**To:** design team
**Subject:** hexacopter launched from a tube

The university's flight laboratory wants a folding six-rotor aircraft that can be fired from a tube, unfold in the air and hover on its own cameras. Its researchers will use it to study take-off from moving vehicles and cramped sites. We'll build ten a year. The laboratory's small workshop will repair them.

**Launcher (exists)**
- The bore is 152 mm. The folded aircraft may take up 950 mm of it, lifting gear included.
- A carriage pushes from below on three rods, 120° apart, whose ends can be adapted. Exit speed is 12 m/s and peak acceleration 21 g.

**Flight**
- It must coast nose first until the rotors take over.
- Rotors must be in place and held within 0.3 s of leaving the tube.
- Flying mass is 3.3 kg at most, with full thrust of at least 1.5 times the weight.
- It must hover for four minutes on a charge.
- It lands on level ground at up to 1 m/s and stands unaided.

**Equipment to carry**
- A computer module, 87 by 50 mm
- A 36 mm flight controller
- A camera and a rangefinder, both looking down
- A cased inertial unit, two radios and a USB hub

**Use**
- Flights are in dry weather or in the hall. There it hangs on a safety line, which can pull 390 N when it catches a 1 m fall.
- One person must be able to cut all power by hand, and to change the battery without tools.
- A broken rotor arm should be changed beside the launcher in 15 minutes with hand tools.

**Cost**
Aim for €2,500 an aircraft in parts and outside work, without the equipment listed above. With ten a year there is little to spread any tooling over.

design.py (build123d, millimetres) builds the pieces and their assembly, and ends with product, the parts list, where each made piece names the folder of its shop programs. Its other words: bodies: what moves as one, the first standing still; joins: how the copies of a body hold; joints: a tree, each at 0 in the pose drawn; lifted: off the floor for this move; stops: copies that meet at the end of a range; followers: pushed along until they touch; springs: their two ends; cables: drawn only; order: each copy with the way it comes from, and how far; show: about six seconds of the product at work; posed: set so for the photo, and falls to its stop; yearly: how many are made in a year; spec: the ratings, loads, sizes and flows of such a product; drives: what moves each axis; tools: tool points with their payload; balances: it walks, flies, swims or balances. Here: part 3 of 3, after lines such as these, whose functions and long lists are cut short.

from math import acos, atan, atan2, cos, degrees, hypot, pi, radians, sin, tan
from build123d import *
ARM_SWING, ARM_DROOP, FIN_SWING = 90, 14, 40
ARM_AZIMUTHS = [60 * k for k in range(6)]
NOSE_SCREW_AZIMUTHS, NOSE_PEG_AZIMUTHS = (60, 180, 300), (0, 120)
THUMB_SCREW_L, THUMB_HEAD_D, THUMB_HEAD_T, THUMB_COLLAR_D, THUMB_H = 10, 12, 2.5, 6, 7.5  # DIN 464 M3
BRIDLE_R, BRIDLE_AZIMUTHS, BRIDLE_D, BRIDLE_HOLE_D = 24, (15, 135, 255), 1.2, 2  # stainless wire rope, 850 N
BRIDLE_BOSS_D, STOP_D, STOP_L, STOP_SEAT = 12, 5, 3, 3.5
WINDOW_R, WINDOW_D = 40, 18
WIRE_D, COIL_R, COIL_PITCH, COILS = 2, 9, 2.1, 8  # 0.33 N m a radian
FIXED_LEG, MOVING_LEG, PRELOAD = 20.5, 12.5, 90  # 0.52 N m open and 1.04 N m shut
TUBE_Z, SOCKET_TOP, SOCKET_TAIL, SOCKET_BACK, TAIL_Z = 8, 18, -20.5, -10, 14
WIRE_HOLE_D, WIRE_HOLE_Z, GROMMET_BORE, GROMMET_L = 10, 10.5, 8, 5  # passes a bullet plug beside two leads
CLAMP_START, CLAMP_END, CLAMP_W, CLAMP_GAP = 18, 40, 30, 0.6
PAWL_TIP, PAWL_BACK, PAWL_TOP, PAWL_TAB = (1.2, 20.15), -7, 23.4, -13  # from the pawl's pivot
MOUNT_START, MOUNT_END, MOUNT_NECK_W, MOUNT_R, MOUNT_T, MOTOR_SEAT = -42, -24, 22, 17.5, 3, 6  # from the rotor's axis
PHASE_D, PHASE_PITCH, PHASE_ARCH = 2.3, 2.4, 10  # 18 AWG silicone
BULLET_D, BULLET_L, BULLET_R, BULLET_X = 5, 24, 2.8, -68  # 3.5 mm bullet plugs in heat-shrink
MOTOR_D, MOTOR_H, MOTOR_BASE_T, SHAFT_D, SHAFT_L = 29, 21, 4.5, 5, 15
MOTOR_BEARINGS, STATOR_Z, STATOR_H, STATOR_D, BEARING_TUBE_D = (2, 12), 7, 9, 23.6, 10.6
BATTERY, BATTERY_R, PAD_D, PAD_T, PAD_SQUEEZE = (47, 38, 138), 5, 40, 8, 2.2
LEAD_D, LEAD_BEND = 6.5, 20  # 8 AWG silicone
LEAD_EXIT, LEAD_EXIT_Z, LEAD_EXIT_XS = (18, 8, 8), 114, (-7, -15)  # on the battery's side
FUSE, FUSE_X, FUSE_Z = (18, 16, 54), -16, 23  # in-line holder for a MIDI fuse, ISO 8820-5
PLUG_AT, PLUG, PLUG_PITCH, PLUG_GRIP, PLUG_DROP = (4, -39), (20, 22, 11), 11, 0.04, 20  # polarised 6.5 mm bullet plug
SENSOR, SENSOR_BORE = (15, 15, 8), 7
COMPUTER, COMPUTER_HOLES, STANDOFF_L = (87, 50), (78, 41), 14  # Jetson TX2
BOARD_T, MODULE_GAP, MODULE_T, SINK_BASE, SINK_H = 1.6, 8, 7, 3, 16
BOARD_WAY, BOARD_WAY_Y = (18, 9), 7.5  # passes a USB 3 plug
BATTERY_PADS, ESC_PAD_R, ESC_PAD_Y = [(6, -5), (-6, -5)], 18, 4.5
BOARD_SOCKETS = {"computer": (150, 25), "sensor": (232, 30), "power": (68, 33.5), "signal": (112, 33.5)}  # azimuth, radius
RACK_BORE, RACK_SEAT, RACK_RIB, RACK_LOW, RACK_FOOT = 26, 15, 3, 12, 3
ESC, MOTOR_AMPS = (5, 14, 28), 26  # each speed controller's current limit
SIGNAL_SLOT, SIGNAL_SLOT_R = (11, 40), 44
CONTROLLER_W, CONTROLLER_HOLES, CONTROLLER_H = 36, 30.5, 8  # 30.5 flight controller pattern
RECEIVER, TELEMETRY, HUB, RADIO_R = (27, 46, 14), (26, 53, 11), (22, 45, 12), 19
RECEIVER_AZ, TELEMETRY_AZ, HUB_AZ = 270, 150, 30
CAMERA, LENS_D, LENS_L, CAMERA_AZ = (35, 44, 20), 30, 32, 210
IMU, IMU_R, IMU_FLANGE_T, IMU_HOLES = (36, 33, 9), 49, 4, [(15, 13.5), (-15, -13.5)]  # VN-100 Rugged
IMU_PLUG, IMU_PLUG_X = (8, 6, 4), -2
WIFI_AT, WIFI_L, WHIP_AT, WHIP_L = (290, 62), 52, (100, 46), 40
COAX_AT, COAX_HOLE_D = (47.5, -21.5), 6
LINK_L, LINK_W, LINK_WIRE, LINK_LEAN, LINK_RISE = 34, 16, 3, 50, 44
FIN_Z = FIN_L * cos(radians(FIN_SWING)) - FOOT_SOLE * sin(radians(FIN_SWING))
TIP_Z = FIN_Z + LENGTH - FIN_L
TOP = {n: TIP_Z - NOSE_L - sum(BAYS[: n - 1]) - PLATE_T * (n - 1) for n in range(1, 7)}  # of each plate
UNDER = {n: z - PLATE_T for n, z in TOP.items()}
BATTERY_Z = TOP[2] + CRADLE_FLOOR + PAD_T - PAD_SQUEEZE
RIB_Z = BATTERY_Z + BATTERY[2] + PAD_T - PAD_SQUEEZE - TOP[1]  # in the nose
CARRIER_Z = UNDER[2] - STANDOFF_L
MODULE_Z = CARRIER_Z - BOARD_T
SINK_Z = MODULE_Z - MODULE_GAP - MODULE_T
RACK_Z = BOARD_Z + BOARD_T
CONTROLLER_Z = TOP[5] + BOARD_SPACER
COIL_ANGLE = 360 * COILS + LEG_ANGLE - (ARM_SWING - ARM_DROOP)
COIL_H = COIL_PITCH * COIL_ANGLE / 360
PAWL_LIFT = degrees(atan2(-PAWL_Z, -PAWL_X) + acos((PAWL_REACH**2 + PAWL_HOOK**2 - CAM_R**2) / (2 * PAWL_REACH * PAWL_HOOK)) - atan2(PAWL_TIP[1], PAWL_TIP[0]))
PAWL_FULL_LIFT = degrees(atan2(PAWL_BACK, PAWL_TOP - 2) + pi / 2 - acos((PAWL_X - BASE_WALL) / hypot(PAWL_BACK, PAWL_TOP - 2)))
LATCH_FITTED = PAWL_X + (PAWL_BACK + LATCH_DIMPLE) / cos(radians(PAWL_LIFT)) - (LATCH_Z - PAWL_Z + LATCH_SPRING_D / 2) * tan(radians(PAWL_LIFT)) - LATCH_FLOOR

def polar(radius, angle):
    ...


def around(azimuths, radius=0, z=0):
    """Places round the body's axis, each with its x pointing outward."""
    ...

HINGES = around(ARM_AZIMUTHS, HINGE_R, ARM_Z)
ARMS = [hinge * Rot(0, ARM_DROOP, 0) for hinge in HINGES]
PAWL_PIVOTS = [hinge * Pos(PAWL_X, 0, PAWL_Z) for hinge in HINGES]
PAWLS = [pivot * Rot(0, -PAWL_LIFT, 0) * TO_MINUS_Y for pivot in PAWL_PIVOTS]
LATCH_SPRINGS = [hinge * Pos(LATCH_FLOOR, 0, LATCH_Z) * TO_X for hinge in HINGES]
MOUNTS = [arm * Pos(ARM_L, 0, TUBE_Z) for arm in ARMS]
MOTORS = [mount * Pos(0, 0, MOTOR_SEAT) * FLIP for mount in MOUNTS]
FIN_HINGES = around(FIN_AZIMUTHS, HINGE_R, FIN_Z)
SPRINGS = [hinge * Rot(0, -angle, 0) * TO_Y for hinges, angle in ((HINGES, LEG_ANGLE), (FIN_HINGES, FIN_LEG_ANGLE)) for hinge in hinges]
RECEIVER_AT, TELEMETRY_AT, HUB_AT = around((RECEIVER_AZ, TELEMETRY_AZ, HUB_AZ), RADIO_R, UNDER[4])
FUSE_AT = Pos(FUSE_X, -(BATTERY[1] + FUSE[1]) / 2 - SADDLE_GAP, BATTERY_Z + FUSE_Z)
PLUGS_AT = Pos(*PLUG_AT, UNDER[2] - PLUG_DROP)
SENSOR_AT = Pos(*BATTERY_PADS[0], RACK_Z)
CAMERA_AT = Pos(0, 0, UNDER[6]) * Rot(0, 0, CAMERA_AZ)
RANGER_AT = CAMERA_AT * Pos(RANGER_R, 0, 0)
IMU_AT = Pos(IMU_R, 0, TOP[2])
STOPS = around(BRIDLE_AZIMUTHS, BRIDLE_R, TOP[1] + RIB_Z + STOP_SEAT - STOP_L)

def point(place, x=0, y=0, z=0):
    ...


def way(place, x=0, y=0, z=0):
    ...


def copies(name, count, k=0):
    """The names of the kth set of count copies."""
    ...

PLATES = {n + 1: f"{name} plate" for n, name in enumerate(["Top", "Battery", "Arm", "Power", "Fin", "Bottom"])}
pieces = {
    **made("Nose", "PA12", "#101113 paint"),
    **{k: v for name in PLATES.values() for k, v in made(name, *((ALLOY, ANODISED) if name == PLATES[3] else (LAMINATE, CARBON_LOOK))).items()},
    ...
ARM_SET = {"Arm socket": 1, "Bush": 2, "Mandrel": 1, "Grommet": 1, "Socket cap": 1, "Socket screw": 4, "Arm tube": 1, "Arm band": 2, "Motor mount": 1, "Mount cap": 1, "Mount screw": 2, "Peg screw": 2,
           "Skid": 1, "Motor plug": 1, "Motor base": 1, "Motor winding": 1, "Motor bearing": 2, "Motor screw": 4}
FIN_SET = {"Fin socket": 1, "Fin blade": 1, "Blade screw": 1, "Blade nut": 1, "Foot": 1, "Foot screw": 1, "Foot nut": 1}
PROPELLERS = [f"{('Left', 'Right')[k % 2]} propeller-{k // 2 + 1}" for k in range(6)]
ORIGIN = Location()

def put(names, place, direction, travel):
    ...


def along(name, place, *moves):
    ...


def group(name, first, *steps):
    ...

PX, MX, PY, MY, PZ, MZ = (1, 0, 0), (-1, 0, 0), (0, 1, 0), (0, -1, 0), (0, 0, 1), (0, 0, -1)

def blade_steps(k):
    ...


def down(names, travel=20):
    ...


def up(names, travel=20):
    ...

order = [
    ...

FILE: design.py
    # the pack is pushed into the nose and goes on with it; its plug hangs on its leads and drops end first through the two windows
    group("nose", "Nose-1", up(copies("Nose insert", 3)), *[along(f"Bridle stop-{k + 1}", at, (0, 0, -6), (-15, 0, 0), (0, 0, -RIB_Z)) for k, at in enumerate(STOPS)],
          up("Battery pad-2", 130), up("Battery collar-2", 120),
          group("pack", "Battery-1", put("Fuse saddle-1", ORIGIN, MY, 10), put("Fuse-1", ORIGIN, MY, 10)), up("@pack", 130)), down("@nose", 60),
    along("Battery plug-1", ORIGIN, (-14, 0, 0), (0, 0, -14), (-10, 0, 0), (-15, -45, 0)),
    *[along(f"Nose screw-{k + 1}", at, (0, 0, -THUMB_SCREW_L - 2), (20, 0, 0)) for k, at in enumerate(around(NOSE_SCREW_AZIMUTHS))],
    *[step for k in range(3) for step in blade_steps(k)],
    *[step for k in range(6) for step in (put(PROPELLERS[k], ARMS[k], MZ, 20), put(f"Propeller nut-{k + 1}", ARMS[k], MZ, 12))],
    down("Tether link-1"),
]


def cable(d, finish, *nodes):
    """Each node: a body, a place, a point in it and the way that the cable runs there."""
    return {"d": d, "finish": f"{finish} rubber", "through": [[body, point(place, *at), way(place, *direction)] for body, place, at, direction in nodes]}


def run(d, finish, *nodes, place=ORIGIN):
    """A cable that stays on the frame."""
    return cable(d, finish, *[("frame", place, at, direction) for at, direction in nodes])


def motor_lead(k, side):
    """One phase: up through the arm plate, over in an arch 12 longer than the fold needs, through the socket's tail, and along the tube by way of its plug."""
    r, y, plane, arm = RACK_SEAT + ESC[0] / 2, side * PHASE_PITCH, Rot(0, 0, ARM_AZIMUTHS[k]), f"arm {k + 1}"
    bullet, rise = polar(BULLET_R, 90 - 120 * side), TOP[3] + 12
    return cable(PHASE_D, "black", ("frame", plane, (r, y, RACK_Z + RACK_LOW + ESC[2]), PZ), ("frame", plane, (r, y, rise), PZ), ("frame", plane, (r + PHASE_ARCH, y, rise + PHASE_ARCH), PX),
                 (arm, ARMS[k], (0, y, TAIL_Z - 1), (1, 0, -0.25)), (arm, ARMS[k], (CLAMP_START - GROMMET_L / 2, y, WIRE_HOLE_Z), (1, 0, -0.1)), (arm, ARMS[k], (CLAMP_END, y, TUBE_Z), PX),
                 (arm, MOUNTS[k], (BULLET_X, *bullet), PX), (arm, MOUNTS[k], (BULLET_X + BULLET_L, *bullet), PX), (arm, MOUNTS[k], (-STATOR_D / 2 - 1.4, y, MOTOR_SEAT - MOTOR_BASE_T / 2 - 0.3), PX))


def swerve(start, end):
    """Two equal bends that set a hanging lead aside."""
    dx, dy, dz = (b - a for a, b in zip(start, end))
    return (start, MZ), ([(a + b) / 2 for a, b in zip(start, end)], (2 * dx, 2 * dy, dz - (dx**2 + dy**2) / dz)), (end, MZ)


def pack_lead(colour, side, start, *nodes):
    """From the battery down through the two upper plates to its plug."""
    x, y, z = point(PLUGS_AT, -PLUG[0], side * PLUG_PITCH / 2, -PLUG[2] / 2)
    return run(LEAD_D, colour, *nodes, *swerve(start, (x - LEAD_BEND, y - side, z + LEAD_BEND)), ((x, y, z), PX))


def main_lead(colour, side, pad, *nodes):
    """From the main socket round the heat sink, between two hinges and down the rack's middle to the power board."""
    return run(LEAD_D, colour, (point(PLUGS_AT, PLUG[0], side * PLUG_PITCH / 2, -PLUG[2] / 2), PX), *nodes, ((*pad, UNDER[3] - 6), MZ), ((*pad, RACK_Z), MZ))


def computer_lead(d, x, lane, end, direction):
    """From the carrier round the heat sink, down the rack's middle and through the power board's slot."""
    y = COMPUTER[1] / 2
    return run(d, "black", ((x, y, CARRIER_Z + 4), PY), ((x, y + 11, CARRIER_Z - 7), MZ), ((x / 3, y + 11, SINK_BOTTOM + 3), MZ), ((lane[0], y - 3, SINK_BOTTOM - 10), MY),
               ((*lane, TOP[3]), MZ), ((*lane, TOP[4] + 4), MZ), (end, direction))


def board_socket(name, out=0, z=7):
    azimuth, radius = BOARD_SOCKETS[name]
    return (*polar(radius + out, azimuth), RACK_Z + z)


def radial(azimuth, sign=1):
    return (*polar(sign, azimuth), 0)


SINK_BOTTOM, PLUG_TOP = SINK_Z - SINK_H, CONTROLLER_Z + CONTROLLER_H
WIFI_XY, WHIP_XY = polar(WIFI_AT[1], WIFI_AT[0]), polar(WHIP_AT[1], WHIP_AT[0])

EXITS = [(x, -(BATTERY[1] + LEAD_EXIT[1]) / 2, BATTERY_Z + LEAD_EXIT_Z) for x in LEAD_EXIT_XS]

# Supply rails
#   14.8 V, 55 A in hover and 160 A at full throttle (6 x 26 A and the converters), on 8 AWG leads:
#       battery (250 A) > 200 A fuse > 200 A plug, which is the main switch > 200 A Hall sensor > power board
#       each of six speed controllers (30 A): two leads and a signal wire from the power board
#       each motor (9 A from the pack in hover; held to 26 A by its controller's current limit): three 18 AWG phases through the arm, with 50 A plugs
#   12 V, 2.5 A: converter on the power board > carrier > computer and fan
#   5 V, 2.5 A: converter on the power board > Hall sensor, and flight controller with battery volts and amperes > receiver and telemetry radio
#   5 V, 1.5 A: carrier > inertial unit on a serial line, and USB hub > camera and rangefinder
# Stop: the pilot's motor cut or a lost link ends the flight controller's six outputs; pulling the plug cuts everything
# The pack has no cut-off of its own, which would drop the aircraft: the flight controller lands it at 14 V, and it is taken out to be charged
cables = [
    run(LEAD_D, "red", *swerve(EXITS[0], point(FUSE_AT, z=FUSE[2]))),
    pack_lead("red", -1, point(FUSE_AT)),
    pack_lead("black", 1, (-34, -34, TOP[1] + 30), (EXITS[1], MZ)),
    main_lead("red", 1, BATTERY_PADS[0], ((46, -21, TOP[3] + 26), (-0.2, 0.5, -1)), ((25, -11, TOP[3] + 10), (-1, 0.3, 0))),
    main_lead("black", -1, BATTERY_PADS[1], ((44, -34, TOP[3] + 33), (0.1, 0.8, -1.2)), ((24, -15, TOP[3] + 19), (-1, 0.4, 0.3))),
    *[run(d, colour, ((ESC_PAD_R - 0.5, y, RACK_Z + RACK_LOW), MZ), ((ESC_PAD_R, y, RACK_Z), MZ), place=at)
      for at in around(ARM_AZIMUTHS) for d, colour, y in ((PHASE_D, "red", ESC_PAD_Y), (PHASE_D, "black", -ESC_PAD_Y), (1, "white", 0))],
    *[motor_lead(k, side) for k in range(6) for side in (-1, 0, 1)],
    # current sensor and 12 V
    run(1.6, "white", (point(SENSOR_AT, -2, -SENSOR[1] / 2, SENSOR[2] / 2), (-0.6, -1, 0)), ((-2, -21, RACK_Z + 8), (-0.7, -0.6, 0.6)), ((-12, -24, RACK_Z + 14), MX), (board_socket("sensor"), MZ)),
    run(2.6, "red", (board_socket("computer"), PZ), (board_socket("computer", -1, 34), PZ), ((*polar(19, 150), UNDER[3] - 2), PZ), ((*polar(19, 150), TOP[3] + 3), PZ), ((-37, 13, SINK_BOTTOM - 9), (-1, -0.1, 0.3)),
        ((-COMPUTER[0] / 2 - 10, 4, SINK_Z - 4), PZ), ((-COMPUTER[0] / 2 - 10, 0, CARRIER_Z - 5), PZ), ((-COMPUTER[0] / 2, 0, CARRIER_Z + 5), PX)),
    # 5 V and the six motor signals, between power board and flight controller
    *[run(2, colour, (board_socket(name, 3, 2.5), radial(BOARD_SOCKETS[name][0])), ((x, SIGNAL_SLOT_R, TOP[4]), MZ), ((x, SIGNAL_SLOT_R, UNDER[4] - 10), MZ), ((x / 2, 27, PLUG_TOP + 12), (0, -1, -0.3)), ((x / 4, 12.5, PLUG_TOP), MZ))
      for name, colour, x in (("power", "red", 15), ("signal", "white", -15))],
    # computer: USB to the hub, serial lines to the flight controller and the inertial unit, fan, network antenna
    computer_lead(3, 0, (-2, BOARD_WAY_Y + 2), point(HUB_AT, -1.5, 0, 4.5 - HUB[2]), radial(HUB_AZ)),
    computer_lead(2, 15, (2, BOARD_WAY_Y - 2), (-12.5, 4, PLUG_TOP), MZ),
    run(2, "black", (point(IMU_AT, IMU_PLUG_X, (IMU[1] + IMU_PLUG[1]) / 2 - 1, IMU[2] / 2), PY), ((38, 35, TOP[2] + 6), (-1, 1, 0)), ((25, 42, UNDER[2]), (-0.3, -0.2, -1)), ((22, COMPUTER[1] / 2 - 1, CARRIER_Z + 3), MY)),
    run(1.2, "black", ((34, 0, SINK_Z - 8), PX), ((COMPUTER[0] / 2, 0, SINK_Z - 8), PX), ((COMPUTER[0] / 2 + 7, 0, MODULE_Z - 8), PZ), ((COMPUTER[0] / 2, 0, CARRIER_Z - BOARD_T / 2), MX)),
    run(1.4, "black", ((*WIFI_XY, TOP[2] + 4), PZ), ((25, -50, TOP[2] + 11), (0.6, 1, 0)), ((42, -28, TOP[2] + 11), (0.7, 0.8, 0)), ((*COAX_AT, TOP[2]), MZ),
        ((COMPUTER[0] / 2 + 7, -14, MODULE_Z - 4), MZ), ((COMPUTER[0] / 2, -12, SINK_Z + MODULE_T / 2), MX)),
    # radios
    run(2, "black", (point(RECEIVER_AT, -1.5, 0, 4.5 - RECEIVER[2]), radial(RECEIVER_AZ, -1)), ((0, -8, UNDER[4] - 20), MZ), ((0, -12.5, PLUG_TOP), MZ)),
    run(2, "black", (point(TELEMETRY_AT, -1.5, 10, 4.5 - TELEMETRY[2]), radial(TELEMETRY_AZ, -1)), ((-12, -2, UNDER[4] - 18), MZ), ((-12.5, -2, PLUG_TOP), MZ)),
    run(1.4, "black", ((*WHIP_XY, TOP[6] + 4), PZ), ((-4, 42, TOP[5]), PZ), (point(TELEMETRY_AT, 10, -18, -TELEMETRY[2]), PZ)),
    # hub to camera and rangefinder
    run(3, "black", (point(HUB_AT, 11, -16, -HUB[2]), MZ), ((*polar(WINDOW_R, 330), TOP[5] + 4), MZ), ((*polar(WINDOW_R - 2, 330), UNDER[5] - 2), (-0.3, 0.17, -1)),
        ((*polar(WINDOW_R / 2, 330), FIN_Z), radial(330, -1)), ((0, 0, UNDER[6] + 3), MZ)),
    run(2.6, "black", (point(HUB_AT, 6, -6, -HUB[2]), MZ), ((0, 0, PLUG_TOP + 13), radial(CAMERA_AZ)), ((*polar(WINDOW_R - 2, CAMERA_AZ), TOP[5]), MZ), (point(RANGER_AT, z=3), MZ)),
    # the tether's bridle
    *[run(BRIDLE_D, "grey", ((BRIDLE_R, 0, TOP[1] + RIB_Z + STOP_SEAT - STOP_L), PZ), ((BRIDLE_R, 0, TIP_Z - 6), PZ), ((0, 0, TIP_Z + LINK_RISE), (-1, 0, 0.8)), place=at) for at in around(BRIDLE_AZIMUTHS)],
]

arms, fins = range(1, 7), range(1, 4)
product = {
    "name": "Tube-launched folding hexacopter",
    "yearly": 10,
    "pieces": pieces,
    "bodies": {
        "frame": ["Arm plate-1"],
        **{f"arm {n}": [c for name, count in ARM_SET.items() for c in copies(name, count, n - 1)] for n in arms},
        **{f"pawl {n}": [f"Pawl-{n}"] for n in arms},
        **{f"rotor {n}": [f"Motor bell-{n}", PROPELLERS[n - 1], f"Propeller nut-{n}"] for n in arms},
        **{f"fin {n}": [c for name, count in FIN_SET.items() for c in copies(name, count, n - 1)] + copies("Bush", 2, n + 5) + [f"Mandrel-{n + 6}"] for n in fins},
    },
    "joins": [
        *[[c, "Nose-1", "press"] for c in copies("Nose insert", 3)],  # melted in with a hot tip
        *[[c, "Plug holder-1", "press"] for c in copies("Holder insert", 2)],  # melted in with a hot tip
        *[[c, "Bottom plate-1", "press"] for c in copies("Cage insert", 4)], *[[c, "Battery plate-1", "press"] for c in copies("Inertial unit insert", 2)],
        *[[c, f"Arm socket-{n}", "press"] for n in arms for c in copies("Bush", 2, n - 1)],
        *[[c, f"Fin socket-{n}", "press"] for n in fins for c in copies("Bush", 2, n + 5)],
        *[[f"Grommet-{n}", f"Arm socket-{n}", "press"] for n in arms],
        ["Battery plug-1", "Main socket-1", "press"],  # its sprung pins grip, and it is pulled by hand
        *[[f"Arm tube-{n}", f"{seat}-{n}", "clamp"] for n in arms for seat in ("Arm socket", "Motor mount")],
        *[[f"Buffer-{n}", f"Hinge base-{n}", "glue"] for n in arms], *[[f"Buffer-{n + 6}", f"Fin base-{n}", "glue"] for n in fins],
        *[[f"Fin blade-{n}", f"Fin socket-{n}", "glue"] for n in fins], *[[f"Skid-{n}", f"Motor mount-{n}", "glue"] for n in arms],
        *[[c, "Nose-1", "glue"] for c in copies("Bridle stop", 3)],  # a dab keeps each on its seat while the rope is slack
        ["Edging-1", "Arm plate-1", "glue"], *[[f"Lead grommet-{n}", f"{PLATES[n]}-1", "glue"] for n in (1, 2)],
        ["Main socket-1", "Plug holder-1", "glue"], ["Current sensor-1", "Power board-1", "glue"],
        # the rest stick by adhesive tape, whose thickness is left out
        *[[c, f"Arm tube-{n}", "glue"] for n in arms for c in copies("Arm band", 2, n - 1)],
        *[[f"Speed controller-{n}", "Controller rack-1", "glue"] for n in arms],
        *[[c, "Power plate-1", "glue"] for c in ("Receiver-1", "Telemetry radio-1", "USB hub-1")],
        ["Marker-1", "Battery plate-1", "glue"], ["Marker-2", "Fin plate-1", "glue"], ["Marker-3", "Arm plate-1", "glue"],
        *[[f"{foam}-{n}", seat, "glue"] for foam in ("Battery pad", "Battery collar") for n, seat in ((1, "Battery cradle-1"), (2, "Nose-1"))],
        ["Fuse saddle-1", "Battery-1", "glue"], ["Fuse-1", "Fuse saddle-1", "glue"],
    ],
    "joints": [
        *[{"name": f"arm {n}", "type": "hinge", "on": "frame", "moves": f"arm {n}", "at": point(at), "axis": way(at, *PY), "range": [-ARM_DROOP, ARM_SWING - ARM_DROOP], "posed": True} for n, at in zip(arms, HINGES)],
        *[{"name": f"latch {n}", "type": "hinge", "on": "frame", "moves": f"pawl {n}", "at": point(at), "axis": way(at, *MY), "range": [-PAWL_LIFT, PAWL_FULL_LIFT - PAWL_LIFT]} for n, at in zip(arms, PAWL_PIVOTS)],
        *[{"name": f"rotor {n}", "type": "hinge", "on": f"arm {n}", "moves": f"rotor {n}", "at": point(at), "axis": way(at, *PZ)} for n, at in zip(arms, MOTORS)],
        *[{"name": f"fin {n}", "type": "hinge", "on": "frame", "moves": f"fin {n}", "at": point(at), "axis": way(at, *PY), "range": [0, FIN_SWING], "lifted": True} for n, at in zip(fins, FIN_HINGES)],
    ],
    "stops": [
        *[{"joint": f"arm {n}", "at": -ARM_DROOP, "between": [f"Arm socket-{n}", f"Buffer-{n}"]} for n in arms],
        *[{"joint": f"arm {n}", "at": ARM_SWING - ARM_DROOP, "between": [f"Arm tube-{n}", "Bottom plate-1"]} for n in arms],
        *[{"joint": f"fin {n}", "at": 0, "between": [f"Fin socket-{n}", f"Buffer-{n + 6}"]} for n in fins],
        *[{"joint": f"fin {n}", "at": FIN_SWING, "between": [f"Fin socket-{n}", f"Fin base-{n}"]} for n in fins],
    ],
    "followers": [{"joint": f"latch {n}", "between": [f"Pawl-{n}", f"Arm socket-{n}"], "toward": -1} for n in arms],
    "springs": [
        *[{"copy": f"Hinge spring-{k + 1}", "from": ["frame", point(at, COIL_R, -FIXED_LEG, -COIL_H / 2)],
           "to": [f"arm {k + 1}" if k < 6 else f"fin {k - 5}", point(at * Rot(0, 0, COIL_ANGLE), COIL_R, MOVING_LEG, COIL_H / 2)]} for k, at in enumerate(SPRINGS)],
        *[{"copy": f"Latch spring-{n}", "from": ["frame", point(at)], "to": [f"pawl {n}", point(at, z=LATCH_FITTED)]} for n, at in zip(arms, LATCH_SPRINGS)],
    ],
    # 1900 rpm/V is 5 mN m an ampere: 19 A lasting, and 26 A at full throttle, where the current limit holds it; 28,100 rpm unloaded at 14.8 V
    # hover takes 5.8 N and 0.07 N m a rotor, at 13,000 rpm; full throttle gives 10.5 N
    "drives": [{"joint": f"rotor {n}", "by": [f"Motor winding-{n}", f"Motor bell-{n}"], "rated": 0.09, "peak": 0.125, "speed": 28100 * 6} for n in arms],
    "tools": [{"on": "Camera-1", "at": point(CAMERA_AT, z=-CAMERA[2] - LENS_L), "payload_kg": 0.2}],
    "balances": True,
    "cables": cables,
    "order": order,
    "show": [
        {"move": {**{f"arm {n}": ARM_SWING - ARM_DROOP for n in arms}, **{f"fin {n}": FIN_SWING for n in fins}}, "seconds": 2},
        {"move": {**{f"arm {n}": -ARM_DROOP for n in arms}, **{f"fin {n}": 0 for n in fins}}, "seconds": 1},
        {"move": {f"rotor {n}": 2160 if n % 2 else -2160 for n in arms}, "seconds": 3, "steady": True},
    ],
    "spec": {"grams": 3300, "volts": 14.8, "loads": [
        {"on": "Motor mount-1", "newtons": 75, "way": way(ARMS[0], *PZ)},  # the shock of opening, seven times full thrust
        {"on": "Battery cradle-1", "newtons": 99, "way": [0, 0, -1]},  # the battery at 21 g
        {"on": "Top plate-1", "newtons": 740, "way": [0, 0, -1]},  # the whole aircraft at 21 g, as if all of it bore on the columns' tops
        {"on": "Foot-1", "newtons": 65, "way": [0, 0, 1]},  # a landing at 1 m/s
        {"on": "Pawl-1", "newtons": 1800, "way": way(PAWLS[0], *PY), "at": point(PAWLS[0], 0, PAWL_TIP[1])},  # the arm's rebound
        {"on": "Nose-1", "newtons": 390, "way": [0, 0, 1], "at": point(STOPS[0], z=STOP_L)},  # a fall of 1 m into the tether, on one rope of the bridle
    ]},
}
